We are a defence procurement agency. Our field units need an electric multirotor cargo drone with a detachable transit case, to resupply small posts that vehicles can't reach safely.

1. Carry 68 kg of cargo in the case. One box of 460 x 320 x 190 mm must fit.
2. Fly 5 km out with full cargo and 5 km back empty on one charge.
3. Run from 88.8 V (nominal) battery packs, which our chargers serve. Hover at full load on no more than 30.3 kW.
4. Weigh no more than 59 kg with batteries and empty case.
5. Operate from a pad of 3.0 x 2.4 m, measured over the turning rotors, and stand no higher than 950 mm.
6. Fold without tools to 1.35 x 1.35 m in plan, for our trailer.
7. After the loss of any one motor or battery pack, still make a controlled landing at full load.
8. Release the case on command, with nobody at the landing point. The case must stay attached if power fails, and a person must be able to release it by hand.
9. Survive a level touchdown at 1 m/s with full cargo, undamaged.
10. Stop all rotors from a control on the aircraft and from a separate radio control. The first must be reachable without passing a rotor.
11. Work in rain and on unprepared ground. No live part may be within reach while batteries are changed.
12. Allow a damaged arm to be replaced in the field without cutting or soldering a cable.
13. Volume is 120 aircraft a year. We aim at a purchase price of 60,000 euros each, with one set of batteries and one case.

Tenders must give a verdict on each item. A stated shortfall is better than silence. Construction, processes and suppliers are the bidder's choice.

## Design

**What 68 kg and 5 km ask for**

My weight list comes to about 70 kg with batteries, wiring and empty case, so I size everything for 138 kg at take-off. That is 1,354 N, or 338 N at each of four corners. For the structure I take 600 N a corner at full throttle.

Two packs of 88.8 V and 25 Ah hold 4.44 kWh. Five kilometres at 20 m/s take 250 s. At 30.3 kW that is 2.1 kWh out. Power falls with mass to the power 1.5, so the way back takes about 11 kW and 0.8 kWh. With a minute of loaded hover, the trip uses 3.4 kWh.

**Eight rotors on four arms**

Four single rotors of up to 1.2 m would fit the pad and hover most cheaply, but losing one motor would bring the aircraft down. Eight rotors side by side survive that. Set round the fuselage, three to a side, they could be up to 0.80 m across, with 4.0 m² of disc. But they need eight arms, hinges and locks, which the price and the folded size speak against.

I put two 34 inch propellers on each of four arms, one above and one below, turning opposite ways. Rotor centres stand 1,800 x 1,240 mm apart, so the aircraft covers 2,664 x 2,104 mm. The disc area is only 4 x 0.586 = 2.34 m², and that costs power: the ideal hover figure is 20.8 kW, so propellers, motors and controllers together must reach 69% to stay within 30.3 kW.

Each direct-drive motor gives 8 N m at 4,200 rpm, or 3.5 kW, against 3.8 kW of electrical input in loaded hover. There is little to spare. At its 7 kW peak, one rotor alone lifts about 320 N, less than its corner's 338 N. After a motor failure the flight controller therefore eases that corner and the one diagonally opposite, and puts about 360 N on each of the other two.

**Arms that fold past each other**

Detachable arms would pack smaller, but six connectors at each corner would be opened on every trip. Mine swing level on a vertical hinge pin, and a quick-release pin 60 mm away locks them. On each side one arm folds 120 degrees and the other 100, so one pod lies outside the other: their centres are 183 mm apart and they are 165 mm across. Folded, the aircraft measures about 1.14 x 1.20 m.

At the pins, 600 N x 0.57 m makes 342 N m. Shared by two pins, with bush centres 30 mm apart, this puts 5.7 kN on each bush, which is rated at 15 kN. The arm is a bought carbon tube, 50 mm across with a 2 mm wall. At the socket's mouth it sees 280 N m on 3,480 mm³, or 80 MPa.

Both arms of an end meet in one frame milled from 7075-T6, so the sideways parts of their bending moments cancel there. The lengthwise parts pass through brackets into the fuselage's sides.

**A sheet fuselage, paid for in kilograms**

A moulded carbon shell would be lighter, but it needs moulds and hours of laying-up for each aircraft. At 120 a year and this price I choose 5052 aluminium sheet, 1.2 and 1.5 mm thick, laser-cut, bent and riveted. Pierced doublers stiffen the sides where the battery bay is open on top. This choice is one reason why the aircraft is overweight.

**Hooks that the load can't open**

Four hooks carry standard M8 lifting eyes. Each hook's finger is an arc about its own shaft, so the load passes through the axis and has no lever to turn it. A servo turns one crank, and two links move both hook shafts together. Shut, the crank rests 4 degrees past dead centre against a post, and so needs no power.

Cargo and case weigh about 730 N. With friction of 0.3 at a 19 mm radius, the hooks ask about 4 N m. The servo gives 5 N m continuously and 10 N m at peak. A lever 110 mm long, on the crank shaft's right end, opens and shuts the hooks by hand. Shut, it trails beside the fuselage above the case's rim, and its own weight keeps it there. The shaft reaches 100 mm past its bush to carry it, and 80 N at the lever put about 220 MPa on it, before its cross holes add theirs. It is therefore of chrome-molybdenum steel.

**The case, the skids and a hard landing**

The case is vacuum-formed in ASA: one-sided tools suit 120 a year, and ask for 3 degrees of draft. Its opening is 357 mm wide between the stiffening angles, and it is 212 mm high under the lid's straps.

The skids are loops of 25 x 1.2 mm chrome-molybdenum tube, hardened after welding. Each leg takes 338 N at 157 mm from its clamped end: 53 N m on 510 mm³, or 104 MPa for each g. I estimate 5 g at 1 m/s, so about 520 MPa, which hardened tube bears. But legs and cross tubes bend only about 2 mm per g, which alone would mean about 8 g and 830 MPa on hard ground. The whole aircraft's give must be worked out, and rubber feet added if it is too small.

The case doesn't do as well. Each lid strap sees about 56 MPa in steady flight and so 280 MPa at 5 g, while its aluminium yields near 190. The ASA lid, at an estimated 16 MPa in flight, would also pass its 40 MPa.

**Power, stops and cables**

Loaded hover draws 341 A, or 171 A from each pack. Each pack feeds common copper busbars through its own 200 A contactor, and each motor has a slow 100 A fuse. If one pack fails, the other must give 341 A for the landing, and 379 A if it sags to 80 V, so each pack's slow fuse is rated at 400 A.

A stop button on the left side and a radio receiver each open both contactors. The button stands in the 936 mm lane between the front and rear rotors. A fixed cover stays over busbars and boards while packs are changed, and rubber boots and caps insulate the contactors' terminals beside it.

The arms' cables run inside their tubes and plug into the fuselage bulkheads.

**How it is made and put together**

Flat and bent metal parts are laser-cut, which needs no tooling. Pack shoes and latch pads, at 480 a year each, are injection-moulded with drafted walls. Handles and eye guides are printed in nylon powder, which needs no mould. Motors, controllers, propellers, packs, avionics and servo are bought.

The riveted fuselage comes first, then the busbars, cargo rack, skids and avionics. Each arm is built complete with its loom, pinned on and plugged in. Decks, propellers, packs and case follow. To change an arm, one takes off a deck, frees and unplugs the loom, and draws two pins.

**Check against the brief**

1. Cargo: the box fits, 460 x 320 x 190 mm in 516 x 357 x 212 mm. Lift is to be tested; 14 kW at a corner should give about 510 N against 338 N.
2. Range: to be tested; 3.4 of 4.44 kWh by estimate, or 3.7 if hover takes 33 kW.
3. Voltage met, at 24 cells of 3.7 V. Hover power to be tested, but probably missed, and each kilogram that the changes below add costs another 0.3 kW. My 320 N for one rotor count on 68% from the propeller; with 92% from motor and controller, hover would take about 33 kW. The mass must then come down: at 59 kg it would be about 29 kW.
4. Mass: missed, at about 70 kg against 59, before the changes below add theirs. Will the agency accept that? If not, lighter packs and motors, now 35 kg, must find most of the excess, as the whole sheet fuselage weighs only about 4 kg. Whether they can is open.
5. Pad and height: met, at 2,664 x 2,104 mm and 854 mm against 3,000 x 2,400 mm and 950 mm.
6. Folding: met, at about 1.14 x 1.20 m against 1.35 x 1.35 m, without tools.
7. Loss of a motor or pack: to be tested, above all the slow fuses, and the plugs, which are rated at 175 A for a pack and 90 A for a motor. At 80 V the remaining pack puts 379 A through its 400 A fuse, and a motor at its peak 94 A through 100 A; fuses of 200 and 60 A could blow on the way down. At 33 kW the pack would give 412 A, and need a larger contactor. The contactors bear 400 A for a minute, so I limit flight to 100 m above the ground. After a loss the aircraft sinks at 3 m/s, and at 1 m/s for the last 10 m. That takes 40 s, in which these currents warm the leads by less than 20 degrees. The motor left alone on its corner, and its controller, rated at 80 A and for a peak of 120 A, must bear 94 A for as long, which is to be tested too.
8. Release: met in layout on command and by hand, with torque to be tested for both. Without power the case stays on, as the crank rests past dead centre. At the lever's end 4 N m ask 36 N, where a wing of 25 mm would ask 160 N. The servo's gears must turn too, and a hand's 80 N leave 4.8 N m for them. With the rotors stopped, one stands outside the right skid and swings the lever up and forward, above the case, which falls away from the hand. After a landing the case falls 284 mm, so fragile cargo must be packed for that fall and the loaded case tested in it, as 74 kg is too much to hold by hand.
9. Touchdown at 1 m/s: missed. The skids aren't yet shown to stand it and may need rubber feet, and lid straps and case don't stand it; the lid gives way first, at about 2.5 g by estimate. A steel frame from the eyes to beneath the tub must carry the peak instead, and adds mass. Its way past the eye guides, which end 2 mm above the lid, is still to be checked.
10. Stops: missed for the button. It is reached through the lane, 0.8 m in between turning rotors and 258 mm from the nearer one, so the radio stop must come first. Its receiver is fitted, and its action to be tested; the hand transmitter, bought as a pair with it, has a latching stop button of its own and comes with each aircraft. The button must move out past the rotor tips, on a folding boom, whose place beside the folded arms is still to be checked.
11. Rain and rough ground: to be tested. The case hangs 284 mm clear of the ground. The motors are open, with sealed bearings, and the loaded case sheds rain but isn't airtight. Reach to live parts: to be tested with a test finger at the terminals' boots; each pack is switched off at its own button before it is unplugged.
12. Arm change: met, as the loom ends in four bullet and two M8 plugs.
13. Price: not costed; a priced parts list must be set against the 60,000 euros before release. Sheet fuselage, vacuum-formed case, four arms and bought drives serve it.

The case's steel frame, the stop button's boom, any rubber feet and the savings in mass aren't in the model below yet. All of them hold up the design's release, the savings unless the agency accepts the excess and tests show hover within 30.3 kW.

design.py (build123d, millimetres) builds the pieces and their assembly, and ends with product, the parts list, where each made piece names the folder of its shop programs. Its other words: bodies: what moves as one, the first standing still; joins: how the copies of a body hold; joints: a tree, each at 0 in the pose drawn; stops: copies that meet at the end of a range; loops: pins that close a linkage; cables: drawn only; order: each copy with the way it comes from, and how far; show: about six seconds of the product at work; carries: the load of its use; yearly: how many are made in a year; spec: the ratings, loads, sizes and flows of such a product; drives: what moves each axis; tools: tool points with their payload; balances: it walks, flies, swims or balances; harnesses: wires and cables with their ends, holds and runs, cut to length. Part 1 of 4:

FILE: design.py
"""Coaxial eight-rotor cargo drone with folding arms, loop skids and a releasable transit case."""
from math import atan2, cos, degrees, dist, radians, sin, sqrt, tan

from build123d import *


# ---------------------------------------------------------------- layout
ROTOR_X, ROTOR_Y, ARM_Z = 900, 620, 708
ARM_ANGLE, ARM_L = 50, 570  # from the long axis; from the fold to the rotor
FOLD, HANDS = 120, (1, -1)  # travel of an arm, and the way in which each arm of an end folds
PARKED, STOW = (120, 100), (64, 104)  # inner and outer arm of a side: the fold at which it is pinned, its blades' heading beforehand
BLADE_ANGLES = (29, 87, 65, 79, 38, 111, 166, 117)  # upper and lower, arm by arm
SPINS = (-1, 1, 1, -1, -1, 1, 1, -1)  # 1: anticlockwise from above
CLEAR = {3: 3.4, 4: 4.5, 5: 5.5, 6: 6.6, 8: 9}  # ISO 273 medium
RIVET_HOLE, CLINCH_HOLE, STANDOFF_HOLE, PANEL_HOLE = 4.1, 5.4, 7.1, 22.3  # solid rivet 4, clinch nut and standoff M4, IEC 60947-5-1
WALL, DRAFT, PILOT_HOLE, SCREW_BOSS = 2, 1, 3.4, 8.5  # mouldings, with thread-forming screws 4.2

# ---------------------------------------------------------------- fuselage; z from the arms' plane
SKIN, WEB, BEND_R, FLANGE = 1.2, 1.5, 2, 20
HALF_W, NOSE_X, TOP, FLOOR = 195, 515, 30, -92
RAMP_X, RAMP_ANGLE = 381, 35
RAMP_L = (-TOP - FLOOR) / sin(radians(RAMP_ANGLE))
RAMP_END = RAMP_X + RAMP_L * cos(radians(RAMP_ANGLE))
BELLY, SETBACK, SEAM = FLOOR - SKIN, BEND_R + WEB, 12
SEAM_Y, BEAM_X, CORNER_CUT = HALF_W - SEAM, 492, (30, 25)
BULKHEAD_X, BULKHEAD_FOOT, BULKHEAD_CAP = 315, 64, 40
TRUSS_L, TRUSS_H, TRUSS_Z, TRUSS_PITCH, TRUSS_WINDOW, TRUSS_BAYS = 628, 102, -37, 70, (40, 44), 8
SIDE_VENT, SIDE_VENT_X, SIDE_VENT_Z, SWITCH_Z = (22, 10), 350, (-7, -45), -42
FRAME_BACK, FRAME_WEB, FRAME_FLANGE = 493, 3, 6
TAB_L, TAB_FOOT, TAB_T, TAB_PITCH, TAB_SLOT, TAB_BOLT, TAB_THREAD = 100, 30, 8, 18, (66, 16), (177, 21), 19  # angle 100 x 30 x 8
TAB_X = FRAME_BACK - TAB_L
FRAME_POCKET_Y, ROOT_POCKET, MILL_R = 168, (532, 143, 38), 8.5  # root pocket: floor x, middle y, width
PORT_Y, DECK_X, GNSS_X, RANGER_X, SENSOR_PITCH = 48, 337, 420, 482, 30
LID_X, LID_R, LID_RISE, LID_T = 335, 36, 24, 2
FOAM_T, GASKET_T = 6.4, 4.5  # the gaskets, free and squeezed
LID_CORE = (278, 138)  # centres of the lid's corner radii
LID_LINE = [(0, LID_RISE), (LID_R - 20, LID_RISE), (LID_R, 0), (HALF_W - LID_CORE[1], 0)]
LID_RADII = (8, 3)
ARM_WAY, THROTTLE_WAY, SERVO_WAY = (26, -66), (10, -32), (275, 160)
LID_SEAL = [(LID_X, HALF_W - SETBACK, 6), (BULKHEAD_X + SETBACK, HALF_W - FLANGE, 6)]  # outer and inner corner, with its radius
ARM_SOCKET, ARM_SOCKET_Z, ARM_POLES, ARM_SOCKET_SCREW = (38, 26), (-12, 3.5), (12, 6.5), 18
THROTTLE_THREAD, THROTTLE_Z = 10, (-12, 3)  # M8 panel socket, IEC 61076-2-104
LOOM_X, LOOM_POST, LOOM_CLIP = 372, 15, (16, 1.5, 12, 17, 4.5)  # clip: bore, wall, width, loop from the screw, hole
SIGNAL_GLAND, SERVO_GLAND = (12, 15, 6.4), (12, 15, 5)  # thread, across flats, bore as clamped

# ---------------------------------------------------------------- arm; x along it from the fold
TUBE_D, TUBE_WALL, GLUE = 50, 2, 0.2
PIN_D, PIN_Y, PIN_PLAY, LUG_R, STOP_X = 10, 30, 0.04, 11, -12
PIN_HEAD, PIN_SHANK, PIN_THREAD, PIN_RELIEF = (16, 3), 63.2, (6, 10.5), (4.5, 2)  # the nut seats on the shank and leaves the fork free
TONGUE_H, TONGUE_TAPER, SLOT_H, CABLE_BORE = 40, 25, 42.2, 30
SOCKET_D, SOCKET_X, SOCKET_END, SOCKET_FLAT, TUBE_X = 60, 24, 103, 29, 28
SOCKET_SCREW_X = (50, 85)  # at the sides, where the lift doesn't stress the tube
PARK_T, PARK_SCREW, PARK_HOLE = 3, (26, -110), 10.3  # fold plate; its screw's radius and angle about the hinge
FOLD_BUSH, RAIL_BUSH, BUSH_FLANGE = (10, 12, 12, 18), (8, 10, 5.5, 15), 1  # bore, seat, length, flange
BUNG_T, BUNG_BORE, BUNG_SLIT = 10, 17, 1
BALL_D, BALL_AT, BALL_TRAVEL, LOCK_TRAVEL = 3.8, (4.1, 0, -2 * TOP - 1.9), 1.1, 74
BIGHT_X, BIGHT_Y, BIGHT_Z = 64, 44, -40  # the slack of a lock pin's lanyard hangs beside the socket

# ---------------------------------------------------------------- pod; origin where rotor and arm axes cross
POD_D, POD_GAP, PLATE_T, NECK_W, NECK_L, CONE_L, TUBE_END = 165, 30, 4, 68, 182, 40, -73
TUBE_L = ARM_L + TUBE_END - TUBE_X
SADDLES, SADDLE_T, SADDLE_BOLT, SPLIT, DOWEL = (-82, -175), 14, 29, 1, (4, 8)
COWL_WALL, COWL_H, COWL_ARC, COWL_WINDOW, COWL_WINDOWS = 1, 2 * POD_GAP - 1, (0.2, 128), (40, 30, 8), (20, 58, 96)
POD_POST, POST_ANGLES, COWL_SCREW_Z = 8, (39, 120), 14
MOTOR_D, MOTOR_H, MOTOR_PCD, STATOR_D, SLOTS, POLES = 144, 62, 60, 130, 36, 42
STATOR_Z, STATOR_H, BEARING_Z, MOTOR_BEARING = 19, 20, (3, 37), (15, 32, 9)  # 6002-2RS
LEADS, ESC_Y, ESC_SIZE, ESC_LEDGE, ESC_EAR = (25, 31), 38, (88, 22, 54), (38, 14, 24), (8.4, 30, 7)
ESC_SCREWS, ESC_THROTTLE, ESC_POWER = [(-16, 75), (16, 75)], (-14, ESC_Y, 14), (LEADS[0] - ESC_LEDGE[0] / 2, LEADS[1], -12)
BULLET_D, PHASE_PITCH, SUPPLY_PITCH = 7, 9, 11
ADAPTER_D, ADAPTER_H, SPIGOT_D, SPIGOT_H, PROP_PCD = 44, 22, 10, 4, 32
HUB_D, HUB_H, HUB_PLATE_D, HUB_PLATE_T = 56, 20, 48, 3
MOTOR_Z = POD_GAP + PLATE_T
PROP_Z = MOTOR_Z + MOTOR_H + ADAPTER_H + HUB_H / 2
BLADE = [(20, 34, 15, 4), (55, 48, 13, 18), (100, 70, 10, 22), (150, 78, 8.5, 17), (220, 72, 7, 12),
         (300, 58, 5, 9), (370, 43, 3.6, 7), (412, 29, 2.6, 6.5), (432, 14, 1.6, 6)]  # radius, chord, depth, pitch

# ---------------------------------------------------------------- skids
SKID_D, SKID_WALL, SKID_R, LEG_X, TRACK_Y, LEG_LEAN, LEG_END_Y = 25, 1.2, 70, 350, 352, 9, 110
CROSS_D, CROSS_WALL, CROSS_L, CROSS_BOLT_Y = 30, 2.3, 2 * HALF_W, 132
CLAMP_W, CLAMP_H, CLAMP_T, CLAMP_BOLT, CLAMP_Y = 56, 18, 20, 21, SEAM_Y
CROSS_Z = BELLY - CLAMP_H
SKID_DROP = ARM_Z + CROSS_Z - SKID_D / 2
KNEE_Y = TRACK_Y - SKID_DROP * tan(radians(LEG_LEAN))
GUSSET_T, GUSSET_BAR, KNEE_BAR, KNEE_REACH, FOOT_REACH = 1.5, 6, 8, (-3, 120), (15, 15)
KNEE_SIDE = (SKID_D + GUSSET_T) / 2  # the knee gussets lie on the legs' inner flanks

# ---------------------------------------------------------------- cargo rack
HOOK_X, HOOK_Y, SHAFT_Z, SHAFT_D, HOOK_SWING = 190, 110, -138, 8, 70
HOOK_T, HOOK_R, HOOK_FINGER, HOOK_HUB, HOOK_PIN, HOOK_PIN_ANGLE = 8, 19, 7, 16, (2.5, 16), 173
HOOK_STEM, HOOK_LAND, HOOK_TIP, HOOK_TIP_D, HOOK_PLAY = 35, 100, (31, 128), 4, 0.8  # angles about the shaft, with the eye at 90
LEVER_W, LEVER_FILLET, TAIL_R, TAIL_ANGLE = 10, 3.5, 32, HOOK_SWING / 2 - 90
CRANK_Z, CRANK_R, RELEASE, OVER_CENTRE, CRANK_STOP = -120, 20, 150, 4, (7, 5)  # stop: diameter, spacer
HAND_LEVER_Y, HAND_LEVER_L = -220, 110  # outside the fuselage's side, with room for fingers
LINK_T, LINK_W, LINK_EYE, LINK_PIN, LINK_PLAY = 5, 8, 12, 5, 1
GUIDE_FLANGE, GUIDE_BOLT, GUIDE_WALL, GUIDE_PLAY = (96, 8, 30), (41, 2), 4, 1
GUIDE_DEPTHS, GUIDE_MOUTH = (10, 20, 29, 44), (31, 29)  # under the shaft: roof, slot's end, side wall's end, mouth; the mouth along and across
RAIL_T, RAIL_R, RAIL_X, RAIL_DEPTH, RAIL_FLANGE = 2.5, 3, 334, 55, 23
RAIL_Y = HOOK_Y + HOOK_T / 2 + BUSH_FLANGE + HOOK_PLAY
RAIL_SEAM = RAIL_Y + 14
SHAFT_ENDS, CRANK_ENDS, SHAFT_FLAT = (-122, 122), (HAND_LEVER_Y - 5, 133), (2.5, 12)  # flat: from the axis, long
SHAFT_HUBS, CRANK_HUBS = (HOOK_Y, -HOOK_Y), (-HOOK_Y, HAND_LEVER_Y)
SERVO_STAND, SERVO_CASE, SERVO_X, SERVO_PITCH, SERVO_LEAD = 28, (65, 30, 48), 15.5, (74, 15), (48, 0, 22)

# ---------------------------------------------------------------- case; origin in the middle of its parting
CASE_CORE, CASE_R, CASE_T, CASE_DRAFT, TUB_H, CASE_LID_H = (248, 174), 27, 3, 3, 164, 76
CASE_SLOPE = tan(radians(CASE_DRAFT))
TUB_LINE = [(42, 0), (CASE_R, 0), (CASE_R - (TUB_H - CASE_T) * CASE_SLOPE, CASE_T - TUB_H), (0, CASE_T - TUB_H)]
CASE_LID_LINE = [(0, CASE_LID_H - CASE_T), (CASE_R - (CASE_LID_H - CASE_T - GASKET_T) * CASE_SLOPE, CASE_LID_H - CASE_T),
                 (CASE_R, GASKET_T), (46, GASKET_T), (47.2, GASKET_T - 20)]
TUB_RADII, CASE_LID_RADII = (3, 8), (10, 3, 3)
CASE_SEAL = [(CASE_CORE[0] + r, CASE_CORE[1] + r, r) for r in (TUB_LINE[0][0], CASE_R + 6)]
LATCH_AT, CATCH_STAND, LATCH_HOLES, CATCH_HOLES = (-19, 0, 23), 24, [(-13, 0), (-44, 0)], [(11, -9), (11, 9)]
BAIL_AT, BAIL_D, LATCH_SEAT, CATCH_SEAT, LATCH_T, CATCH_T = (31.25, 0, 7.4), 3.5, (-45, 50), (18, 20), 1.5, 2.5
PAD_RIB_Y, PAD_RIB_T, PAD_RIB_H, PAD_SCREW_X, KEEPER_SCREW_X = 26, 9.5, 39, -82, 43
HANDLE_X, HANDLE_Y, HANDLE_Z, HANDLE_DROP, HANDLE_SWING, VENT_Z, VENT_HOLE = 87, 46, -42, 56, 90, -55, 12.2
HANDLE_BAR, HANDLE_LUG, HANDLE_PIN, HANDLE_PLAY = (16, 18, 22), (30, -20, -112), 5, 0.4  # bar: leg, depth, grip; lug: width, top, foot
RIB_X, RIB_T, RIB_H, RIB_Z = 132, 6, 18, (-20, -108)
PLY_T, PLY_R = 6, 10  # the floor board
EYE_BORE, EYE_WIRE = 20, 8  # DIN 580 M8
EYE_MID = EYE_BORE / 2 + EYE_WIRE
CASE_Z = ARM_Z + SHAFT_Z - HOOK_R - sqrt(EYE_BORE ** 2 - HOOK_T ** 2) / 2 - EYE_MID - CASE_LID_H
STRAP_SIZE, STRAP_T = (34, 370, 16), 2
RIM_SIZE, RIM_T, RIM_AT, RIM_PITCH = (16, 430, 22), 1.2, 14, 32  # rim angle: web, length, leg; its rivets from the rim, and apart

# ---------------------------------------------------------------- supply and avionics
PACK_SIZE, PACK_AT, PACK_R = (476, 112, 114), (-68, 115, FLOOR + 10), 8
PACK_WELL, PACK_GRIP = (110, 68, 18), (20, 10, 22)  # bridge handle: width, depth, height
PACK_END = PACK_AT[0] + PACK_SIZE[0] / 2
PACK_POWER, PACK_DATA = (PACK_END, 120, 10), (PACK_END, 76, 10)
SHOE_L, SHOE_H, SHOE_WALL, BELT_X, BELT_W, BELT_T = 74, 34, 2.5, -36, 25, 1.2
SHOE_PLAY, SHOE_LEAD, SHOE_RIBS = (1.5, 1), (5, 14), (-36, -12, 12, 36)  # play at an end and a side; room at the ramps' top, and their height
BAR_W, BAR_T, BAR_PLAY, FUSE_T, LUG_T, PLUS_Z, MINUS_Z = 20, 3, 0.6, 1.5, 1.5, -66, -78
PLUS_X, MINUS_X, FEED_Y, FUSE_Y, FUSE_PITCH, RETURN_X, RETURN_Y = 190, 216, 64, (21, 41), 51, 260, (10, 31)
CONTACTOR_AT, CONTACTOR_SIZE, CONTACTOR_IN, CONTACTOR_PLUG = (213, 118), (70, 88, 26), (232, 120), (208, 84)
CONTACTOR_TOP, POLE_PITCH = FLOOR + CONTACTOR_SIZE[2], 26
BOARD_X, BOARD_Z, BOARD_SIZE, BOARD_PITCH, BOARD_HOLE = 117, -48, (110, 84, 1.6), (100, 74), 3.2
VOLTS, BUS, THROTTLE = 88.8, ["+5V", "CANH", "CANL", "GND"], ["PWM", "GND", "SCREEN"]  # the bus has DroneCAN's pin order
SOCKETS = {"J1": ["VBAT", "PACK-"], "J2": BUS, "J3": ["REMOTE", "PACK-"], "J4": ["STOP", "ENABLE", "ISENSE", "GND", None],
           "J5": ["+5V", "CANH", "CANL", "ARM", "ISENSE", "LOOP", "PWM", "HOOKS", "GND"], "J6": ["STOP", "SAFE", None],
           "J7": ["GND", "SERVO", "PWM", "HOOKS"], "J8": BUS, "J9": ["TIE_OUT", "TIE_IN", "HOLD_OUT", "HOLD_IN", "GND", None], "J10": ["AUX", "GND"]}
CARRIER_SIZE, CARRIER_X, INSERT, INSERT_HEAD, INSERT_BOSS = (214, 106), 165, (8, 9.5), (11, 1.3), 16  # the insert's hole and length under its head
CABLE_CLIP, CLIP_T = (3.2, 0.8, 8, 7.5, BOARD_HOLE), 1.6
COVER_SIZE, COVER_T, COVER_R, COVER_POST, COVER_PITCH = (612, 108, 96), 1, 3, 100, (576, 92)
COVER_NOTCH, COVER_SLOT, COVER_SLOT_X = (54, -61), (10, -12), (210, 268)  # width and top; a finger passes neither
TRAY_SIZE, TRAY_PITCH, POST_H, DAMPER_H = (110, 100), (94, 84), 25, 15
TRAY_Z = FLOOR + POST_H + DAMPER_H
PILOT_Y, PILOT_SIZE, RADIO_Y, RADIO_SIZE, UNIT_PITCH = 24, (84, 46, 12), -27, (66, 42, 18), 50
PILOT_PLUGS, RADIO_PLUGS = [(25, -8, 9), (-25, 8, 9), (-25, -12, 4)], [(26, 0, 6), (-27, 13, 4), (-27, 2, 2)]  # x, y, pins
THROTTLE_PLUGS = [(s * 36, s * y, 3) for s in (1, -1) for y in (5, 15, -5, -15)]
RADIO_SMA, STOP_TRAVEL, STOP_POLES = (-22, -12), 5, [(14, 5), (-14, 5), (14, -5), (-14, -5)]
SWITCH_DEPTH, SWITCH_POLES, RECEIVER_PLUGS, RANGER_PLUGS = 30, (4, 4), [(4, 0, 8), (-4, 0, 4)], (-6, 6)

UP, DOWN = (Align.CENTER, Align.CENTER, Align.MIN), (Align.CENTER, Align.CENTER, Align.MAX)
CUT = Mode.SUBTRACT


# ================================================================ patterns and places
def polar(r, angle):
    return r * cos(radians(angle)), r * sin(radians(angle))


def ring(d, count):
    return [polar(d / 2, 360 * k / count) for k in range(count)]


def corners(x, y):
    return [(x, y), (x, -y), (-x, -y), (-x, y)]


def facing(at, way):
    """A place whose z points along way."""
    return Plane(origin=at, z_dir=way).location


def above(points, z):
    return [Pos(x, y, z) for x, y in points]


def below(points, z):
    return [Pos(x, y, z) * Rot(180, 0, 0) for x, y in points]


def each(frames, places):
    return [frame * place for frame in frames for place in places]


def shifted(points, x, y):
    return [(a + x, b + y) for a, b in points]


TURNS = [Location(), Rot(0, 0, 180)]  # the rear half is the front half turned round
BODY = Pos(0, 0, ARM_Z)
ENDS = each([BODY], TURNS)
ROOTS = [Pos(ROTOR_X, s * ROTOR_Y) * Rot(0, 0, s * ARM_ANGLE) * Pos(-ARM_L, 0) for s in (1, -1)]
ARMS = each(ENDS, ROOTS)  # front left, front right, rear right, rear left
PODS = each(ARMS, [Pos(ARM_L, 0)])
FLIPS = [Location(), Rot(180, 0, 0)]
HINGES, LOCKS = [[arm * Pos(0, s * HANDS[k % 2] * PIN_Y, TOP) for k, arm in enumerate(ARMS)] for s in (1, -1)]
PARKS = [Pos(0, 0, TOP + PARK_T / 2) * root * flip * Pos(0, PIN_Y) * Rot(0, 0, fold - 90) for root, flip, fold in zip(ROOTS, FLIPS, PARKED)]
DRIVES = each(PODS, FLIPS)
MOTORS = each(DRIVES, [Pos(0, 0, MOTOR_Z)])
ROTORS = [Pos(PODS[k // 2].position) * Rot(0, 0, a) * FLIPS[k % 2] for k, a in enumerate(BLADE_ANGLES)]
PROPS = [rotor * Pos(0, 0, PROP_Z) * FLIPS[k % 2] for k, rotor in enumerate(ROTORS)]
RAMP = Pos(RAMP_X, 0, FLOOR) * Rot(0, -RAMP_ANGLE, 0)
SHAFT = Pos(HOOK_X, 0, SHAFT_Z) * Rot(-90, 0, 0)  # z along the shaft, y down
CRANK = Pos(0, 0, CRANK_Z) * Rot(-90, 0, 0)
SERVO = CRANK * Pos(0, 0, RAIL_Y + RAIL_T + SERVO_STAND)
TAIL = (CRANK.inverse() * SHAFT * Pos(*polar(TAIL_R, TAIL_ANGLE))).position
TAIL_PINS = [(TAIL.X, TAIL.Y), (-TAIL.X, TAIL.Y)]
CRANK_ARMS = [(degrees(atan2(y, x)) - OVER_CENTRE + 90) % 360 - 90 for x, y in TAIL_PINS]  # shut, each is past its dead centre
CRANK_PINS = [polar(CRANK_R, angle) for angle in CRANK_ARMS]
LINK_L, LINK_Y = dist(CRANK_PINS[0], TAIL_PINS[0]), HOOK_T / 2 - HOOK_Y
LINKS = [CRANK * Pos(x, y, LINK_Y + LINK_PLAY / 2) * Rot(0, 0, degrees(atan2(v - y, u - x))) for (x, y), (u, v) in zip(CRANK_PINS, TAIL_PINS)]
STOP_GAP = (CRANK_ARMS[1] - CRANK_ARMS[0] - RELEASE) / 2  # one post stops the rear arm shut and the front arm open
STOP_R = polar(CRANK_R, STOP_GAP)[0] + sqrt((LEVER_W + CRANK_STOP[0]) ** 2 / 4 - polar(CRANK_R, STOP_GAP)[1] ** 2)
STOP_POST = CRANK * Pos(*polar(STOP_R, CRANK_ARMS[1] - STOP_GAP), -RAIL_Y)
GUIDES = [Pos(s * HOOK_X, RAIL_Y + RAIL_T, SHAFT_Z) for s in (1, -1)]
RAIL_SEATS = [facing((x, RAIL_Y, z), (0, -1, 0)) for x, z in ((HOOK_X, SHAFT_Z), (0, CRANK_Z), (-HOOK_X, SHAFT_Z))]
SHOES = [Pos(PACK_AT[0], PACK_AT[1], FLOOR) * turn * Pos(PACK_SIZE[0] / 2, 0) for turn in TURNS]
PORTS = [Pos(NOSE_X, y, 0) * Rot(0, 90, 0) for y in (PORT_Y, -PORT_Y)]
NOSE_VENT = facing((NOSE_X - FRAME_WEB, 0, 0), (-1, 0, 0))
SIDE_PORT = Pos((TRUSS_BAYS / 2 - 1) * TRUSS_PITCH, HALF_W + WEB, SWITCH_Z) * Rot(-90, 0, 0)  # in the lane between the front and rear rotors
CASE = Pos(0, 0, CASE_Z)
PADS = each(TURNS, [Pos(x, CASE_CORE[1]) for x in (HOOK_X, -HOOK_X)])
CASE_SKIN = CASE_R + CASE_T / cos(radians(CASE_DRAFT))
UPRIGHT = Plane((0, 0, 0), (0, 0, 1), (0, 1, 0)).location  # x up a wall, z out of it
TUB_WALL = Pos(0, CASE_SKIN) * Rot(-CASE_DRAFT, 0, 0) * UPRIGHT
LID_WALL = Pos(0, CASE_SKIN, GASKET_T) * Rot(CASE_DRAFT, 0, 0) * UPRIGHT
TUB_PADS, LID_PADS = each(PADS, [TUB_WALL]), each(PADS, [LID_WALL])
LATCH = Pos(LATCH_AT)
CATCH = Pos((LID_WALL.inverse() * TUB_WALL * LATCH * Pos(BAIL_AT)).position.X - BAIL_D / 2, 0, CATCH_STAND)
HANDLES = each(TURNS[::-1], [Pos(0, CASE_CORE[1])])
TUB_RIMS = each(HANDLES, [TUB_WALL * Pos(-RIM_AT, 0, -CASE_T) * Rot(180, 0, 0)])  # x toward the rim, z into the case
LID_RIMS = each(HANDLES, [LID_WALL * Pos(RIM_AT, 0, -CASE_T) * Rot(0, 180, 0)])


def case_wall(z):
    """How far the inside of the case's wall stands beyond its corner centres at a height."""
    return CASE_R - (z - GASKET_T if z > 0 else -z) * CASE_SLOPE


def inside_wall(x, z):
    return facing((x, case_wall(z), z), (0, -1, -CASE_SLOPE if z > 0 else CASE_SLOPE))


# Each fastener's place lies under its head, and drills every piece that it passes.
# Rivet holes are opened to size through both sheets at assembly; here each is cut to size
SEAM_RIVETS = (below([(x, SEAM_Y) for x in range(-300, 301, 75)], BELLY)
               + [turn * RAMP * p for turn, y in zip(TURNS, (SEAM_Y, -SEAM_Y)) for p in below([(25, y), (75, y)], -SKIN)])
FOOT_RIVETS = below([(BULKHEAD_X + SEAM, y) for y in (-84, -28, 28, 84)], BELLY)
POST_RIVETS = [facing((BULKHEAD_X + SEAM, s * HALF_W, z), (0, s, 0)) for s in (1, -1) for z in (-72, -31, 10)]
TRUSS_RIVETS = [facing((x, HALF_W + WEB, TRUSS_Z + z), (0, 1, 0)) for x in (-300, -100, 100, 300) for z in (-37, 42)]
RAIL_RIVETS = below([(x, RAIL_SEAM) for x in (-210, -70, 70)] + [(270, RAIL_SEAM)], BELLY - RAIL_T)
RAIL_BOLTS = below([(s * (BULKHEAD_X + 10), RAIL_SEAM) for s in (1, -1)], BELLY - RAIL_T)
SHOE_BOSSES = shifted(corners(23, 42), BELT_X, 0)
CARRIER_BOSSES = shifted(corners(70, 23), 144, 0)
CLIPS = [Pos(BOARD_X + BOARD_PITCH[0] / 2, 0, BOARD_Z + BOARD_SIZE[2]) * turn * Pos(0, -BOARD_PITCH[1] / 2) for turn in TURNS[::-1]]
LOOM_POSTS = [Pos(LOOM_X, 0, FLOOR + WEB) * turn * Pos(0, ARM_WAY[0] + LOOM_CLIP[3]) for turn in TURNS]
LOOM_CLIPS = each(LOOM_POSTS, [Pos(0, 0, LOOM_POST)])
COVER_POSTS = corners(COVER_PITCH[0] / 2, COVER_PITCH[1] / 2)
SPACER_BOSSES = [(-10, 22), (10, 22)]
CLAMP_BOLTS = below(shifted(corners(CLAMP_BOLT, CLAMP_Y), LEG_X, 0), BELLY)
FRAME_SCREWS = [facing((x, s * HALF_W, z), (0, s, 0)) for s in (1, -1) for x in range(TAB_X + 10, FRAME_BACK - TAB_T, TAB_PITCH) for z in (-18, 18)]
TAB_BOLTS = each(FLIPS, [facing((FRAME_BACK - TAB_T, TAB_BOLT[0], s * TAB_BOLT[1]), (-1, 0, 0)) for s in (1, -1)])
PARK_SCREWS = [Pos(0, 0, PARK_T / 2) * Pos((park * Pos(*polar(*PARK_SCREW))).position) for park in PARKS]
SOCKET_SCREWS = [facing((x, s * SOCKET_FLAT, 0), (0, s, 0)) for s in (1, -1) for x in SOCKET_SCREW_X]
FRAME_ROW = [(FRAME_BACK + 10, y) for y in (-150, -90, -20, 20, 90, 150)]
BULKHEAD_NUTS = [(DECK_X + 9, y) for y in (-120, 0, 120)]
DECK_NUT_X = TAB_X - 20
BEAM_NUTS = [(-DECK_NUT_X, SEAM_Y), (DECK_NUT_X, SEAM_Y)]
BEAM_STANDOFFS, BULKHEAD_STANDOFFS = [(x, SEAM_Y) for x in (-250, 0, 250)], [(LID_X - 9, y) for y in (-70, 70)]
DECK_SCREWS = FRAME_ROW + BULKHEAD_NUTS + [(DECK_NUT_X, SEAM_Y), (DECK_NUT_X, -SEAM_Y)]
LID_SCREWS = [(s * x, s * y) for s in (1, -1) for x, y in BEAM_STANDOFFS + BULKHEAD_STANDOFFS]
SENSOR_SCREWS = [(0, SENSOR_PITCH / 2), (0, -SENSOR_PITCH / 2)]
UNIT_SCREWS = [(UNIT_PITCH / 2, 0), (-UNIT_PITCH / 2, 0)]
TRAY_SCREWS = shifted(UNIT_SCREWS, 0, PILOT_Y) + shifted(UNIT_SCREWS, 0, RADIO_Y)
TRAY_POSTS = corners(TRAY_PITCH[0] / 2, TRAY_PITCH[1] / 2)
BOARD_HOLES = corners(BOARD_PITCH[0] / 2, BOARD_PITCH[1] / 2)
CONTACTOR_SCREWS = shifted([(-12, -35), (29, 38)], *CONTACTOR_AT)
SERVO_EARS = shifted(corners(SERVO_PITCH[0] / 2, SERVO_PITCH[1] / 2), SERVO_X, 0)
FUSE_IN = [(PLUS_X, s * y) for s in (1, -1) for y in FUSE_Y]
FUSE_OUT = shifted(FUSE_IN, FUSE_PITCH, 0)
RETURNS = [(RETURN_X, s * y) for s in (1, -1) for y in RETURN_Y]
INLETS = shifted([(0, POLE_PITCH / 2), (0, -POLE_PITCH / 2)], *CONTACTOR_IN)
ARM_WAYS = [Pos(BULKHEAD_X, s * ARM_WAY[0], ARM_WAY[1]) * Plane.YZ.location for s in HANDS]
ARM_SOCKET_SCREWS = [(0, ARM_SOCKET_SCREW), (0, -ARM_SOCKET_SCREW)]
THROTTLE_WAYS = [Pos(BULKHEAD_X + WEB, s * (ARM_WAY[0] + y * THROTTLE_WAY[0]), THROTTLE_WAY[1]) * Plane.YZ.location for s in HANDS for y in (-1, 1)]
SIGNAL_WAYS = [facing((BULKHEAD_X + WEB, 0, 0), (1, 0, 0)), Pos(*SERVO_WAY, FLOOR)]
SADDLE_BOLTS = [(x, s * SADDLE_BOLT) for x in SADDLES for s in (1, -1)]
POD_POSTS = [Rot(0, 0, s * angle) * Pos(POD_D / 2 - COWL_WALL - POD_POST / 2 - 0.1, 0) for s in (1, -1) for angle in POST_ANGLES]
COWL_SCREWS = each(POD_POSTS, [facing((POD_POST / 2 + 0.1 + COWL_WALL, 0, s * COWL_SCREW_Z), (1, 0, 0)) for s in (1, -1)])
PAD_SCREWS = below([(PAD_SCREW_X, s * PAD_RIB_Y) for s in (1, -1)], -CASE_T)
KEEPER_SCREWS = below([(KEEPER_SCREW_X, s * PAD_RIB_Y) for s in (1, -1)], -CASE_T)
RIM_RIVETS = below([(0, pad + y) for pad, y in corners(HOOK_X, RIM_PITCH / 2)], -CASE_T)  # behind the latches and their catches
LUGS, LUG_SCREWS = [Pos(HANDLE_X, 0), Pos(-HANDLE_X, 0)], [inside_wall(0, HANDLE_LUG[1] - 7), inside_wall(0, HANDLE_LUG[2] + 8)]
HANDLE_SCREWS, HANDLE_AXIS = each(LUGS, LUG_SCREWS), facing((0, HANDLE_Y, HANDLE_Z), (1, 0, 0))
LATCH_SCREWS = each(each(TUB_PADS, [LATCH]), above(LATCH_HOLES, LATCH_T))
CATCH_SCREWS = each(each(LID_PADS, [CATCH]), above(CATCH_HOLES, CATCH_T))
EYES = each(above(corners(HOOK_X, HOOK_Y), CASE_LID_H), [Rot(0, 0, 90)])
HOOK_SHAFT, CRANK_SHAFT = SHAFT * Rot(0, 0, HOOK_PIN_ANGLE), CRANK * Rot(0, 0, sum(CRANK_ARMS) / 2)  # x along their cross pins
HOOK_PINS, HUB_PINS = [[shaft * facing((HOOK_PIN[1] / 2, 0, z), (1, 0, 0)) for z in hubs] for shaft, hubs in ((HOOK_SHAFT, SHAFT_HUBS), (CRANK_SHAFT, CRANK_HUBS))]
GUIDE_BOLTS = [facing((s * GUIDE_BOLT[0], GUIDE_FLANGE[1], GUIDE_BOLT[1]), (0, 1, 0)) for s in (1, -1)]
FLOOR_SCREWS = each(TURNS, below(CARRIER_BOSSES, BELLY) + each(SHOES, below(SHOE_BOSSES, -SKIN))) + below(SPACER_BOSSES, BELLY)
BUS_INSERTS = above(FUSE_IN, PLUS_Z) + above(FUSE_OUT, PLUS_Z + BAR_T) + above(RETURNS, MINUS_Z)
TERMINALS = [*above(FUSE_IN, PLUS_Z + BAR_T + FUSE_T), Pos(MINUS_X, FEED_Y, MINUS_Z + BAR_T), Pos(PLUS_X, FEED_Y, PLUS_Z + BAR_T),
             *each(above(FUSE_OUT, PLUS_Z + BAR_T + FUSE_T) + above(RETURNS, MINUS_Z + BAR_T) + above(INLETS, CONTACTOR_TOP + 3), [Pos(0, 0, LUG_T)])]
FEED, FUSED, RETURN, INLET = 4, 6, 10, 14  # where each kind of terminal begins among them
VENT = Rot(0, 0, -90) * Pos(0, CASE_CORE[0]) * inside_wall(0, VENT_Z)


# ================================================================ features that several pieces share
def drill(places, d, depth):
    """A hole down from each place."""
    with Locations(*places):
        Cylinder(d / 2, depth, align=DOWN, mode=CUT)


def pierce(places, d, reach=6):
    """A hole through the sheets at each place."""
    with Locations(*places):
        Cylinder(d / 2, 2 * reach, mode=CUT)


def block(at, size, mode=Mode.ADD, r=0, draft=0):
    """A box that stands on a point, its upright edges rounded; it hangs from the point if its height is negative."""
    with BuildSketch(Plane(origin=at)) as base:
        RectangleRounded(size[0], size[1], r) if r else Rectangle(size[0], size[1])
    return extrude(base.sketch, size[2], taper=draft, mode=mode)


def boss(points, z, d, height):
    with Locations(*above(points, z)):
        Cylinder(d / 2, height, align=UP)


def drafted(places, d, height, mode=Mode.ADD):
    """A moulded boss, or the core of one, up from each place and d across at its end."""
    with Locations(*places):
        Cone(d / 2 + height * tan(radians(DRAFT)), d / 2, height, align=UP, mode=mode)


def cored(places, d, depth):
    """A moulded hole down from each place, d across at its mouth."""
    with Locations(*places):
        Cone(d / 2 - depth * tan(radians(0.6 * DRAFT)), d / 2, depth, align=DOWN, mode=CUT)


def outline(points, radii=()):
    """A polygon with a radius at each corner, 0 for none."""
    turn = sum(a[0] * b[1] - b[0] * a[1] for a, b in zip(points, [*points[1:], points[0]]))
    with BuildSketch(mode=Mode.PRIVATE) as shape:
        Polygon(*(points if turn > 0 else points[::-1]), align=None)
        for point, r in zip(points, radii):
            if r:
                fillet(shape.vertices().sort_by_distance((*point, 0))[0], r)
    return shape.sketch


def turned(points, radii=(), mode=Mode.ADD):
    """A body of revolution about z from its (radius, z) outline."""
    revolve(Plane.XZ * outline(points, radii), Axis.Z, mode=mode)


def bent_section(line, t, radii):
    """The section of a sheet that lies to the left of a line, with these inside radii at its bends."""
    ways = [(Vector(b) - Vector(a)).normalized() for a, b in zip(line, line[1:])]
    lefts = [Vector(-w.Y, w.X) for w in ways]
    mitres = [lefts[0], *[(a + b) / (1 + a.dot(b)) for a, b in zip(lefts, lefts[1:])], lefts[-1]]
    back = [(x + t * m.X, y + t * m.Y) for (x, y), m in zip(line, mitres)]
    to_left = [a.cross(b).Z > 0 for a, b in zip(ways, ways[1:])]
    near = [r + t * left for r, left in zip(radii, to_left)]
    far = [r + t * (not left) for r, left in zip(radii, to_left)]
    return outline([*line, *back[::-1]], [0, *near, 0, 0, *far[::-1], 0])


def flange(middle, out, up, length, width, t=WEB, r=BEND_R):
    """A flange bent up from the middle of a web's edge; out is the way the web was running."""
    section = bent_section([(-1, 0), (r + t, 0), (r + t, width)], t, [r])
    extrude(Plane(middle, out, Vector(out).cross(Vector(up))) * section, length / 2, both=True)


def pan(section, core, z, t):
    """A section led round a rectangle of corner centres, with the flat middle t thick above z."""
    for k, (x, y) in enumerate([core, core[::-1]] * 2):
        turn = Rot(0, 0, 90 * k)
        side = turn * Pos(x, y) * (Plane.XZ * section)
        extrude(side, 2 * y, dir=(*polar(1, 90 * k - 90), 0))
        revolve(side, Axis((turn * Pos(x, y)).position, (0, 0, 1)), 90)
    block((0, 0, z), (2 * core[0], 2 * core[1], t))


def between(circles):
    """Circles (centre, diameter), given anticlockwise, and the web within their common tangents."""
    points = []
    for (a, d), (b, next_d) in zip(circles, [*circles[1:], circles[0]]):
        slant = (next_d - d) / 2
        normal = degrees(atan2(b[1] - a[1], b[0] - a[0]) - atan2(slant, sqrt(dist(a, b) ** 2 - slant ** 2))) - 90
        points += shifted([polar(d / 2, normal)], *a) + shifted([polar(next_d / 2, normal)], *b)
        with Locations(a):
            Circle(d / 2)
    Polygon(*points, align=None)


def blend(sketch, r):
    """Rounds each corner that is left in a sketch's outline."""
    edges = sketch.face().outer_wire().order_edges()
    kinks = [b @ 0 for a, b in zip(edges, [*edges[1:], edges[0]]) if (a % 1).get_angle(b % 0) > 1]
    fillet([sketch.vertices().sort_by_distance(kink)[0] for kink in kinks], r)


def wire_sockets(plugs, z):
    """JST GH sockets (x, y, pins), up from z."""
    for x, y, pins in plugs:
        block((x, y, z), (4.4, 1.6 + 1.25 * pins, 3), CUT)


def nose_outline(x0):
    """The plan of the skins from x0 to the nose."""
    half = [(x0, HALF_W), (NOSE_X - CORNER_CUT[0], HALF_W), (NOSE_X, HALF_W - CORNER_CUT[1])]
    return half + [(x, -y) for x, y in half[::-1]]


# ================================================================ fuselage
def make_belly_skin():
    half = [(NOSE_X, -TOP), (RAMP_END, -TOP), (RAMP_X, FLOOR)]
    with BuildPart() as skin:
        extrude(Plane.XZ * bent_section(half + [(-x, z) for x, z in half[::-1]], SKIN, [BEND_R] * 4), HALF_W, both=True)
        for a, b in corners(1, 1):  # corners cut back from the folds
            corner = [*nose_outline(0)[1:3], (NOSE_X, HALF_W)]
            extrude(outline([(a * x, b * y) for x, y in corner]), FLOOR, mode=CUT)
        pierce(each(TURNS, SEAM_RIVETS + FOOT_RIVETS + RAIL_RIVETS), RIVET_HOLE)
        pierce(each(TURNS, RAIL_BOLTS + CLAMP_BOLTS), CLEAR[6])
        pierce(each(TURNS, above(FRAME_ROW, -TOP) + above(CONTACTOR_SCREWS, FLOOR)) + above(TRAY_POSTS, FLOOR) + FLOOR_SCREWS, CLEAR[4])
        pierce(each(TURNS, LOOM_POSTS) + above(COVER_POSTS, FLOOR), CLEAR[4])
        pierce(SIGNAL_WAYS[1:], SERVO_GLAND[0] + 0.3)
        pierce(above([(RANGER_X, 0)], -TOP), 13)  # the rangefinder's window
        pierce(above(shifted(SENSOR_SCREWS, RANGER_X, 0), -TOP), CLEAR[3])
    return skin.part


def make_side_beam():
    mitre = SETBACK * tan(radians(RAMP_ANGLE / 2))
    half = [(RAMP_X - mitre, FLOOR + SETBACK), (RAMP_END - mitre, SETBACK - TOP), (BEAM_X, SETBACK - TOP), (BEAM_X, TOP - SETBACK)]
    ramp = (RAMP * Pos(50, 0, SETBACK)).position
    with BuildPart() as beam:
        extrude(Plane.XZ.offset(-HALF_W) * outline(half + [(-x, z) for x, z in half[::-1]]), WEB)
        flange((0, HALF_W, TOP - SETBACK), (0, 0, 1), (0, -1, 0), 2 * TAB_X - 4, FLANGE)
        flange((0, HALF_W, FLOOR + SETBACK), (0, 0, -1), (0, -1, 0), 2 * RAMP_X - 4, FLANGE)
        for s in (1, -1):
            flange((s * ramp.X, HALF_W, ramp.Z), (s * sin(radians(RAMP_ANGLE)), 0, -cos(radians(RAMP_ANGLE))), (0, -1, 0), 76, FLANGE)
        pierce(SEAM_RIVETS + TRUSS_RIVETS + each(TURNS, POST_RIVETS), RIVET_HOLE)
        pierce(each(TURNS, FRAME_SCREWS), CLEAR[5])
        pierce(each(TURNS, CLAMP_BOLTS), CLEAR[6])
        pierce([SIDE_PORT], PANEL_HOLE)
        with BuildSketch(Plane.XZ.offset(-HALF_W)), Locations([(s * SIDE_VENT_X, z) for s in (1, -1) for z in SIDE_VENT_Z]):  # air to the end bays
            SlotOverall(*SIDE_VENT)
        extrude(amount=WEB, mode=CUT)
        pierce(above(BEAM_NUTS, TOP), CLINCH_HOLE)
        pierce(above(BEAM_STANDOFFS, TOP), STANDOFF_HOLE)
    return beam.part


def make_truss_panel():
    """Doubler that stiffens the side of the open battery bay."""
    wide, high = TRUSS_WINDOW
    window = outline([(-wide / 2, -high / 2 - 10), (wide / 2, -high / 2 - 10), (0, high / 2 - 10)], [5] * 3)
    with BuildPart() as panel:
        with BuildSketch(Plane((0, HALF_W + WEB, TRUSS_Z), (1, 0, 0), (0, -1, 0))):
            RectangleRounded(TRUSS_L, TRUSS_H, 6)
            with GridLocations(TRUSS_PITCH, 0, TRUSS_BAYS, 1):
                add(window, rotation=180, mode=CUT)
            with Locations((-TRUSS_PITCH / 2, 0)), GridLocations(TRUSS_PITCH, 0, TRUSS_BAYS - 2, 1):
                add(window, mode=CUT)
        extrude(amount=WEB)
        pierce(TRUSS_RIVETS, RIVET_HOLE)
        pierce([SIDE_PORT], PANEL_HOLE)  # stop button on the left, master switch on the right
    return panel.part


def make_bulkhead():
    """Keeps rain out of the battery bay, which breathes and drains through the bend reliefs at the corners."""
    half, middle, high = HALF_W - WEB - SETBACK, (TOP + FLOOR) / 2, TOP - FLOOR - 2 * SETBACK
    span = 2 * (HALF_W - FLANGE - 2)
    with BuildPart() as bulkhead:
        with BuildSketch(Plane.YZ.offset(BULKHEAD_X)):
            with Locations((0, middle)):
                RectangleRounded(2 * half, high, 2)
        extrude(amount=WEB)
        flange((BULKHEAD_X, 0, TOP - SETBACK), (0, 0, 1), (1, 0, 0), span, BULKHEAD_CAP)
        flange((BULKHEAD_X, 0, FLOOR + SETBACK), (0, 0, -1), (1, 0, 0), span, BULKHEAD_FOOT)
        for s in (1, -1):
            flange((BULKHEAD_X, s * half, middle), (0, s, 0), (1, 0, 0), high - 12, FLANGE)
        pierce(FOOT_RIVETS + POST_RIVETS, RIVET_HOLE)
        pierce(each(TURNS, RAIL_BOLTS), CLEAR[6])
        pierce(LOOM_POSTS, CLEAR[4])
        pierce(above(BULKHEAD_NUTS, TOP), CLINCH_HOLE)
        pierce(above(BULKHEAD_STANDOFFS, TOP), STANDOFF_HOLE)
        with BuildSketch(*ARM_WAYS):
            RectangleRounded(ARM_SOCKET[0] + 0.6, ARM_SOCKET[1] + 0.6, 6)
        extrude(amount=WEB, mode=CUT)
        pierce(each(ARM_WAYS, above(ARM_SOCKET_SCREWS, 0)), CLEAR[3])
        pierce(THROTTLE_WAYS, THROTTLE_THREAD + 0.2)
        pierce(SIGNAL_WAYS, SIGNAL_GLAND[0] + 0.3)
    return bulkhead.part


def make_end_frame():
    """Cross beam with both arm roots, so that their bending moments meet in one piece."""
    reach = PIN_Y + LUG_R
    a, b, c, d = [(ROOTS[0] * Pos(x, y)).position for x, y in ((0, -reach), (LUG_R, -reach), (LUG_R, reach), (0, reach))]
    slope = tan(radians(ARM_ANGLE))
    half = [(NOSE_X, a.Y - (a.X - NOSE_X) * slope), (b.X, b.Y), (c.X, c.Y), (FRAME_BACK, d.Y - (d.X - FRAME_BACK) * slope)]
    radii = [20, LUG_R, LUG_R, 0]
    hollow = 2 * (TOP - FRAME_FLANGE)
    with BuildPart() as frame:
        extrude(outline(half + [(x, -y) for x, y in half[::-1]], radii + radii[::-1]), TOP, both=True)
        with BuildSketch(Plane.YZ.offset(FRAME_BACK)):
            RectangleRounded(2 * FRAME_POCKET_Y, hollow, MILL_R)
        extrude(amount=NOSE_X - FRAME_WEB - FRAME_BACK, mode=CUT)
        with BuildSketch(Plane.YZ.offset(FRAME_BACK)):
            with GridLocations(2 * ROOT_POCKET[1], 0, 2, 1):
                RectangleRounded(ROOT_POCKET[2], hollow, MILL_R)
        extrude(amount=ROOT_POCKET[0] - FRAME_BACK, mode=CUT)
        with Locations(*each(ROOTS, [Pos(STOP_X, 0)])):  # the forks
            Box(3 * LUG_R, 3 * reach, SLOT_H, align=(Align.MIN, Align.CENTER, Align.CENTER), mode=CUT)
        drill(each(ROOTS, [Rot(0, 90, 0)]), CABLE_BORE, 40)
        drill(each(ROOTS, above([(0, PIN_Y), (0, -PIN_Y)], TOP)), PIN_D, 2 * TOP)
        drill(PORTS, PANEL_HOLE, FRAME_WEB)
        pierce([NOSE_VENT], VENT_HOLE)
        drill(TAB_BOLTS, 8, TAB_T + TAB_THREAD)
        drill(TAB_BOLTS, 6.8, TAB_T + TAB_THREAD + 2)
        drill(PARK_SCREWS, 5, PARK_T + TOP - SLOT_H / 2)
        drill(above(FRAME_ROW, TOP) + below(FRAME_ROW, -TOP), 4, FRAME_FLANGE)
    return frame.part


def make_frame_tab():
    """An angle that joins an end frame to a side beam."""
    y = HALF_W - WEB
    with BuildPart() as tab:
        extrude(outline([(TAB_X, y), (FRAME_BACK, y), (FRAME_BACK, y - TAB_FOOT), (FRAME_BACK - TAB_T, y - TAB_FOOT),
                         (FRAME_BACK - TAB_T, y - TAB_T), (TAB_X, y - TAB_T)]), TOP, both=True)
        with BuildSketch(Plane.XZ.offset(-y)), Locations((TAB_X + TAB_T + TAB_SLOT[0] / 2, 0)):
            SlotOverall(*TAB_SLOT)
        extrude(amount=TAB_T, mode=CUT)
        drill(FRAME_SCREWS, 5, WEB + TAB_T)
        drill(TAB_BOLTS, CLEAR[8], TAB_T)
    return tab.part


def make_deck():
    with BuildPart() as deck:
        extrude(Plane.XY.offset(TOP) * outline(nose_outline(DECK_X), [3] * 6), SKIN)
        pierce(above(DECK_SCREWS, TOP), CLEAR[4])
        pierce(above(shifted(SENSOR_SCREWS, GNSS_X, 0), TOP), CLEAR[3])
        pierce(above([(GNSS_X, 0)], TOP), 16)
    return deck.part


def make_battery_lid():
    with BuildPart() as lid:
        pan(bent_section(LID_LINE, LID_T, LID_RADII), LID_CORE, LID_RISE, LID_T)
        with BuildSketch():  # the rim runs out to square corners
            RectangleRounded(2 * LID_X, 2 * HALF_W, 6)
            RectangleRounded(2 * (LID_CORE[0] + LID_R + 8), 2 * (LID_CORE[1] + LID_R + 8), LID_R + 8, mode=CUT)
        extrude(amount=LID_T)
        pierce(above(LID_SCREWS, 0), CLEAR[5])
    return lid.part


def make_lid_gasket():
    with BuildPart() as gasket:
        with BuildSketch():
            for (x, y, r), mode in zip(LID_SEAL, (Mode.ADD, CUT)):
                RectangleRounded(2 * x, 2 * y, r, mode=mode)
        extrude(amount=FOAM_T)
        drill(above(LID_SCREWS, FOAM_T), STANDOFF_HOLE, FOAM_T)
    return gasket.part


# ================================================================ arms and pods
def make_knuckle():
    """Tube socket with the tongue that swings in the end frame. Its slanted edge stops the fold, its heel the spread."""
    lean = radians(TONGUE_TAPER)
    edge = [(x, PIN_Y + LUG_R / cos(lean) - x * tan(lean)) for x in (SOCKET_X, -LUG_R)]
    heel = [(STOP_X, -PIN_Y + 8), (STOP_X, -PIN_Y - LUG_R), (LUG_R * tan(lean / 2), -PIN_Y - LUG_R), (SOCKET_X, -edge[0][1])]
    with BuildPart() as knuckle:
        extrude(outline([*edge, (-LUG_R, PIN_Y - 8), *heel], [0, LUG_R, 0, 0, 5, LUG_R, 0]), TONGUE_H / 2, both=True)
        with BuildSketch(Plane.YZ.offset(SOCKET_X)):
            Circle(SOCKET_D / 2)
            Rectangle(2 * SOCKET_FLAT, 2 * SOCKET_FLAT, mode=Mode.INTERSECT)
        extrude(amount=SOCKET_END - SOCKET_X)
        mouth = facing((SOCKET_END, 0, 0), (1, 0, 0))
        drill([mouth], TUBE_D + GLUE, SOCKET_END - TUBE_X)
        drill([mouth], CABLE_BORE, SOCKET_END - STOP_X)
        chamfer(knuckle.faces().sort_by(Axis.X)[-1].inner_wires()[0].edges(), 0.5)
        drill(above([(0, PIN_Y), (0, -PIN_Y)], TONGUE_H / 2), FOLD_BUSH[1], TONGUE_H)
        drill(SOCKET_SCREWS, 4, SOCKET_FLAT)
    return knuckle.part


def hinge_pin_profile():
    """(radius, z) from the thread's tip to the top of the head."""
    shank, thread, neck, head = (PIN_D - PIN_PLAY) / 2, PIN_THREAD[0] / 2, PIN_RELIEF[0] / 2, PIN_HEAD[0] / 2
    tip, relief = -PIN_SHANK - PIN_THREAD[1], -PIN_SHANK - PIN_RELIEF[1]
    return [(thread - 1, tip), (thread, tip + 1), (thread, relief), (neck, relief), (neck, -PIN_SHANK), (shank - 0.5, -PIN_SHANK),
            (shank, 0.5 - PIN_SHANK), (shank, 0), (head, 0), (head, PIN_HEAD[1] - 0.5), (head - 0.5, PIN_HEAD[1])]


def make_hinge_pin():
    profile = hinge_pin_profile()
    with BuildPart() as pin:
        turned([(0, profile[0][1]), *profile, (0, profile[-1][1])])
    return pin.part


def make_fold_plate():
    """Takes the lock pin of a folded arm."""
    hinge, screw, lock = (0, 0), polar(*PARK_SCREW), (2 * PIN_Y, 0)
    with BuildPart() as plate:
        with BuildSketch():
            between([(hinge, 2 * LUG_R), (screw, 12), (lock, 20)])
        extrude(amount=PARK_T / 2, both=True)
        pierce(above([hinge, lock], 0), PARK_HOLE)
        pierce(above([screw], 0), CLEAR[5])
    return plate.part

def make_arm_tube():
    """Stock carbon tube, which its maker cuts and drills."""
    with BuildPart() as tube:
        with BuildSketch(Plane.YZ.offset(TUBE_X)):
            Circle(TUBE_D / 2)
            Circle(TUBE_D / 2 - TUBE_WALL, mode=CUT)
        extrude(amount=TUBE_L)
        drill(SOCKET_SCREWS, CLEAR[4], SOCKET_FLAT)
        pierce(above([(ARM_L + SADDLES[1], 0)], 0), DOWEL[0] + 0.2, TUBE_D)
    return tube.part


def make_cable_bung():
    """Slit, so that it goes round the finished loom."""
    with BuildPart() as bung:
        Cylinder(TUBE_D / 2 - TUBE_WALL, BUNG_T)
        Hole(BUNG_BORE / 2)
        block((TUBE_D / 4, 0, -BUNG_T / 2), (TUBE_D / 2, BUNG_SLIT, BUNG_T), CUT)
    return bung.part


def saddle(bore, wide, high, thick, bolt, hole):
    """Half of a split clamp round the x axis."""
    with BuildSketch(Plane.YZ) as face:
        add(outline([(-wide / 2, SPLIT / 2), (wide / 2, SPLIT / 2), (wide / 2, high), (-wide / 2, high)], [1] * 4))
        Circle(bore / 2, mode=CUT)
    extrude(face.sketch, thick / 2, both=True)
    drill(above([(0, bolt), (0, -bolt)], high), hole, high)


def make_arm_saddle():
    with BuildPart() as half:
        saddle(TUBE_D, NECK_W, POD_GAP, SADDLE_T, SADDLE_BOLT, CLEAR[5])
        drill([Pos(0, 0, POD_GAP)], DOWEL[0], POD_GAP)
    return half.part


def make_motor_plate():
    with BuildPart() as plate:
        with BuildSketch() as plan:
            Circle(POD_D / 2)
            with Locations((-NECK_L / 2, 0)):
                RectangleRounded(NECK_L, NECK_W + 4, 3)
            fillet(plan.vertices().filter_by(lambda v: -POD_D / 2 < v.X < 0), 20)
            Circle(17, mode=CUT)
            with Locations(LEADS):
                SlotOverall(30, 14, mode=CUT)
            with Locations((sum(SADDLES) / 2, 0)):
                SlotOverall(68, 40, mode=CUT)
            with Locations(Pos(0, -56), Pos(56, 0) * Rot(0, 0, 90)):  # air to the speed controllers
                SlotOverall(64, 24, mode=CUT)
            with Locations((0, 62)):
                Circle(11, mode=CUT)
        extrude(amount=PLATE_T)
        pierce(above(ring(MOTOR_PCD, 4) + SADDLE_BOLTS, 0), CLEAR[5])
        pierce(above(ESC_SCREWS, 0), CLEAR[4])
        pierce(POD_POSTS, CLEAR[3])
    return plate.part


def make_pod_cowl():
    with BuildPart() as cowl:
        with BuildSketch():
            Circle(POD_D / 2)
            Circle(POD_D / 2 - COWL_WALL, mode=CUT)
            add(outline([(0, 0), polar(2 * POD_D, COWL_ARC[0]), polar(2 * POD_D, COWL_ARC[1])]), mode=Mode.INTERSECT)
        extrude(amount=COWL_H / 2, both=True)
        for angle in COWL_WINDOWS:
            with BuildSketch(Plane.YZ.rotated((0, 0, angle))):
                RectangleRounded(*COWL_WINDOW)
            extrude(amount=POD_D, mode=CUT)
        pierce(COWL_SCREWS, CLEAR[3])
    return cowl.part


def make_pod_post():
    with BuildPart() as post:
        Box(POD_POST, POD_POST, 2 * POD_GAP)
        drill(each(FLIPS, [Pos(0, 0, POD_GAP)]), 3, 8)
        drill(each(FLIPS, [Pos(0, 0, POD_GAP)]), 2.5, 10)
        pierce(each([POD_POSTS[0].inverse()], COWL_SCREWS[:2]), 3, 2 * POD_POST)
    return post.part


def make_neck_cone():
    bore = TUBE_D + 2 * GLUE
    with BuildPart() as cone:
        for wall, mode in ((0, Mode.ADD), (WALL, CUT)):
            with BuildSketch(Plane.XY.offset(WALL)) as rim:
                RectangleRounded(2 * (MOTOR_Z - wall), NECK_W - 2 * wall, 12 - wall)
            with BuildSketch(Plane.XY.offset(CONE_L - 1.5 * wall)):
                RectangleRounded(TUBE_D + 5 - 1.5 * wall, TUBE_D + 5 - 1.5 * wall, TUBE_D / 2 + 2 - 1.5 * wall)
            loft(mode=mode)
            extrude(rim.sketch, -WALL, mode=mode)
        Hole(bore / 2)
    return cone.part


def make_prop_adapter():
    spigot, top = (SPIGOT_D - PIN_PLAY) / 2, ADAPTER_H + SPIGOT_H
    with BuildPart() as adapter:
        turned([(0, 0), (ADAPTER_D / 2 - 0.5, 0), (ADAPTER_D / 2, 0.5), (ADAPTER_D / 2, ADAPTER_H - 0.5), (ADAPTER_D / 2 - 0.5, ADAPTER_H),
                (spigot, ADAPTER_H), (spigot, top - 0.5), (spigot - 0.5, top), (0, top)])
        drill(below([(0, 0)], 0), MOTOR_BEARING[0], 12)  # centres on the end of the motor's shaft
        drill(above(ring(PROP_PCD, 4), ADAPTER_H), CLEAR[5], ADAPTER_H)
    return adapter.part


def make_hub_plate():
    with BuildPart() as plate:
        Cylinder(HUB_PLATE_D / 2, HUB_PLATE_T, align=UP)
        Hole(SPIGOT_D / 2)
        pierce(above(ring(PROP_PCD, 4), 0), CLEAR[5])
    return plate.part


# ================================================================ skids
def skid_corners():
    half = [(LEG_X, LEG_END_Y, 0), (LEG_X, KNEE_Y, 0), (LEG_X, TRACK_Y, -SKID_DROP)]
    return [Vector(p) for p in half + [(-x, y, z) for x, y, z in half[::-1]]]


def make_skid():
    points = skid_corners()
    with BuildPart() as skid:
        with BuildLine() as path:
            FilletPolyline(*points, radius=SKID_R)
        with BuildSketch(Plane(points[0], z_dir=(0, 1, 0))):
            Circle(SKID_D / 2)
            Circle(SKID_D / 2 - SKID_WALL, mode=CUT)
        sweep(path=path.wire())
        pierce([facing((s * LEG_X, CROSS_BOLT_Y, 0), (1, 0, 0)) for s in (1, -1)], CLEAR[5], SKID_D)
    return skid.part


def gusset(angle, reach):
    """A web with a window, for the inside of a bend that starts on the x axis and turns about z."""
    r = SKID_R - SKID_D / 2
    corner = Vector(r, r * tan(radians(angle / 2)))
    out, on = Vector(*polar(1, angle)), Vector(*polar(1, angle + 90))
    first, last = Vector(r, -reach[0] - 1), out * r + on * (reach[1] + 1)
    points = [(p.X, p.Y) for p in (first - Vector(4, 0), first, corner, last, last - out * 4)]
    web = outline(points, [0, 0, r, 0, 0])
    with BuildSketch() as window:
        add(web)
        offset(amount=-GUSSET_BAR, kind=Kind.INTERSECTION)
        for end in (first, last):
            fillet(window.vertices().sort_by_distance(end)[0], 2)
    extrude(web, GUSSET_T / 2, both=True)
    extrude(window.sketch, GUSSET_T, both=True, mode=CUT)


def make_knee_gusset():
    """A tie across the knee, lapped onto the tube's neutral line at both ends, so that it pulls along the wall."""
    angle = 90 - LEG_LEAN
    first = Vector(SKID_R, -KNEE_REACH[0])
    last = Vector(*polar(SKID_R, angle)) + Vector(*polar(KNEE_REACH[1], angle + 90))
    with BuildPart() as tie:
        with BuildSketch():
            SlotCenterPoint((first + last) / 2, first, KNEE_BAR)
        extrude(amount=GUSSET_T / 2, both=True)
    return tie.part


def make_foot_gusset():
    with BuildPart() as web:
        gusset(90, FOOT_REACH)
    return web.part


def in_bend(before, at, after):
    """The place of a gusset in one of the skid's bends."""
    a, b, c = [skid_corners()[k] for k in (before, at, after)]
    back, on = (a - b).normalized(), (c - b).normalized()
    half = radians(back.get_angle(on) / 2)
    centre = b + (back + on).normalized() * (SKID_R / sin(half))
    return Plane(centre, b + back * (SKID_R / tan(half)) - centre, on.cross(back)).location


def make_cross_tube():
    with BuildPart() as tube:
        with BuildSketch(Plane.XZ):
            Circle(CROSS_D / 2)
            Circle(CROSS_D / 2 - CROSS_WALL, mode=CUT)
        extrude(amount=CROSS_L / 2, both=True)
        pierce([facing((0, s * CROSS_BOLT_Y, 0), (1, 0, 0)) for s in (1, -1)], CLEAR[5], CROSS_D)
    return tube.part


def make_skid_saddle():
    with BuildPart() as half:
        saddle(CROSS_D, CLAMP_W, CLAMP_H, CLAMP_T, CLAMP_BOLT, CLEAR[6])
    return half.part
